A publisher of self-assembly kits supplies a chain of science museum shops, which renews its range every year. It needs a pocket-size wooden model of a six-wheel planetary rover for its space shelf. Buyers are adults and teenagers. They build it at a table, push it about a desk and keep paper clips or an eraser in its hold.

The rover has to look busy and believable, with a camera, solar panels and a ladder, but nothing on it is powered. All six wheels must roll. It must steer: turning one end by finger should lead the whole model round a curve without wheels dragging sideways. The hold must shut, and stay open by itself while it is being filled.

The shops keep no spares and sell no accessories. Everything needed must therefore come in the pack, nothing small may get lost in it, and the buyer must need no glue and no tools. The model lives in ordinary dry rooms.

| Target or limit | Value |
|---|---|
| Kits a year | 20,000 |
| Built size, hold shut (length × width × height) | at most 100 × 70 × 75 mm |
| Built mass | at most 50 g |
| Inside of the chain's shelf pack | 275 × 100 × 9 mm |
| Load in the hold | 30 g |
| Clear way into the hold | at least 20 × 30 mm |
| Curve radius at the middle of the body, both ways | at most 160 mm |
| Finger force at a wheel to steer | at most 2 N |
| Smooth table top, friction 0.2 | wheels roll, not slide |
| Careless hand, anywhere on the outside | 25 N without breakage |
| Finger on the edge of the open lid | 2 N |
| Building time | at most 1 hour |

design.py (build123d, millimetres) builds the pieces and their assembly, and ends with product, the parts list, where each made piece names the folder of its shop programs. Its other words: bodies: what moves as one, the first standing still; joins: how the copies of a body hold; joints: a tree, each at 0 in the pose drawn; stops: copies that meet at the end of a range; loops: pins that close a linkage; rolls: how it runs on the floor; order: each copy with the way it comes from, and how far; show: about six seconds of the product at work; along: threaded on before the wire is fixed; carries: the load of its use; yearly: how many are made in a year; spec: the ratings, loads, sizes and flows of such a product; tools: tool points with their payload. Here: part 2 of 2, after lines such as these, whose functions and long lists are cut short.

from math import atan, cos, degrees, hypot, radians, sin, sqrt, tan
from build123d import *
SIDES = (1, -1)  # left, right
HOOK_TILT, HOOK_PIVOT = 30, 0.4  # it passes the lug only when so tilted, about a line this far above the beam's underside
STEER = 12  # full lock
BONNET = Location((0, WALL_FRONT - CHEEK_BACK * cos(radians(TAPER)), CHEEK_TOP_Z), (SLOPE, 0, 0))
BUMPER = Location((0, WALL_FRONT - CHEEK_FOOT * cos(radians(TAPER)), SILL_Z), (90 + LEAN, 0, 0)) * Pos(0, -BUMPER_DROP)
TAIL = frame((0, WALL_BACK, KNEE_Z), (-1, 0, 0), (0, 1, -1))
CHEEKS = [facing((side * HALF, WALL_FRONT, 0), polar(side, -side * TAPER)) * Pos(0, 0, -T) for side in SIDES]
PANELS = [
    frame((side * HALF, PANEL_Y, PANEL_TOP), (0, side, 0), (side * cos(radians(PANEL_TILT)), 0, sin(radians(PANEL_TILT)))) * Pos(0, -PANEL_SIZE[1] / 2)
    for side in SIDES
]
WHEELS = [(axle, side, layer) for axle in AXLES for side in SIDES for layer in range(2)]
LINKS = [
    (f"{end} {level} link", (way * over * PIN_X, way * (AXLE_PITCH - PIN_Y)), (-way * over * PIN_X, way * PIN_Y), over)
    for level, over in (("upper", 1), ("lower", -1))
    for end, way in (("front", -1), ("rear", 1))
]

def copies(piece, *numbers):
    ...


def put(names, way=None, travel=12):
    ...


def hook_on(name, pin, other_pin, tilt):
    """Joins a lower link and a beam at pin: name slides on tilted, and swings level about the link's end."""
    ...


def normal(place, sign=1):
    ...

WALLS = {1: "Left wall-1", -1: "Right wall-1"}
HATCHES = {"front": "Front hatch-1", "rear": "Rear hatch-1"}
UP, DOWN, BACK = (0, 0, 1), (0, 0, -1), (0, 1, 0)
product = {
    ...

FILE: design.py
    "order": [
        put(["Floor-1"]),
        *[
            step
            for n, side in enumerate(SIDES, 1)
            for step in (
                {"group": f"side {n}", "steps": [put([WALLS[side]]), put([f"Short key-{3 + n}"], (-side, 0, 0)), put([f"Side box-{n}"], (side, 0, 0))]},
                put([f"@side {n}"], UP),
            )
        ],
        put(["Tail plate-1"], normal(TAIL)),
        put(["Back plate-1"], BACK),
        put(["Chassis-1"], DOWN),
        put(copies("Short key", 6, 7) + copies("Long key", 3, 4), UP, 40),
        put(["Guide yoke-1"], DOWN),
        put(["Guide spacer-1"], DOWN),
        put(["Roof-1"], UP),
        put(["Left cheek-1"], normal(CHEEKS[0])),
        put(["Right cheek-1"], normal(CHEEKS[1])),
        {"group": "bonnet", "steps": [
            put(["Bonnet-1"]),
            put(copies("Long key", 1, 2) + copies("Short key", 1, 2, 3), normal(BONNET, -1)),
            put(["Vee plate-1", "Brow-1"], normal(BONNET)),
            put(["Planet-1"], normal(BONNET)),
        ]},
        put(["@bonnet"], normal(BONNET), 20),
        put(["Bumper-1"], normal(BUMPER)),
        *[
            step
            for n, (end, leaf) in enumerate(HATCHES.items(), 1)
            for step in (
                {"group": f"{end} lid", "steps": [
                    put([leaf]),
                    put([f"Hinge ring-{2 * n - 1}"], (1, 0, 0)),
                    put([f"Hinge ring-{2 * n}"], (-1, 0, 0)),
                    *[put([k], (1, 0, 0)) for k in copies("Knob disc", 2 * n - 1, 2 * n)],
                ]},
                put([f"@{end} lid"], UP),
            )
        ],
        {"group": "running gear", "steps": [
            put(["Middle beam-1"]),
            *[hook_on(f"Lower link-{n}", b, a, -HOOK_TILT) for n, (_, a, b, over) in enumerate(LINKS[2:], 1)],
            *[hook_on(f"End beam-{n}", a, b, HOOK_TILT) for n, (_, a, b, over) in enumerate(LINKS[2:], 1)],
            put(copies("Upper link", 1, 2), UP),
            put(copies("Pivot key", 1, 2), DOWN),
            put(copies("Spacer", 1, 2), UP),
        ]},
        put(["@running gear"], DOWN),
        *[put(copies(piece, n, n + 2, n + 4), (side, 0, 0), 18) for n, side in enumerate(SIDES, 1) for piece in ("Washer", "Thrust washer")],
        *[put([f"Wheel disc-{n}" for n, (_, s, k) in enumerate(WHEELS, 1) if (s, k) == (side, layer)], (side, 0, 0), 18) for side in SIDES for layer in range(2)],
        *[put(copies("Wheel cap", n, n + 2, n + 4), (side, 0, 0)) for n, side in enumerate(SIDES, 1)],
        *[put(copies("Panel bracket", 2 * n - 1, 2 * n), (side, 0, 0)) for n, side in enumerate(SIDES, 1)],
        *[put([f"Solar panel-{n}"], normal(place)) for n, place in enumerate(PANELS, 1)],
        put(["Mast-1"], (-1, 0, 0)),
        put(copies("Ladder clip", 1, 2), BACK),
        put(["Ladder-1"], BACK),
    ],
    "show": [
        {"move": {"roll": 70}, "seconds": 1.5},
        {"move": {"front steering": STEER}, "seconds": 0.6},
        {"move": {"front steering": -STEER}, "seconds": 1},
        {"move": {"front steering": 0}, "seconds": 0.6},
        {"move": {"front hatch": 110, "rear hatch": 110}, "seconds": 1.3},
        {"move": {"front hatch": 0, "rear hatch": 0}, "seconds": 1},
    ],
}
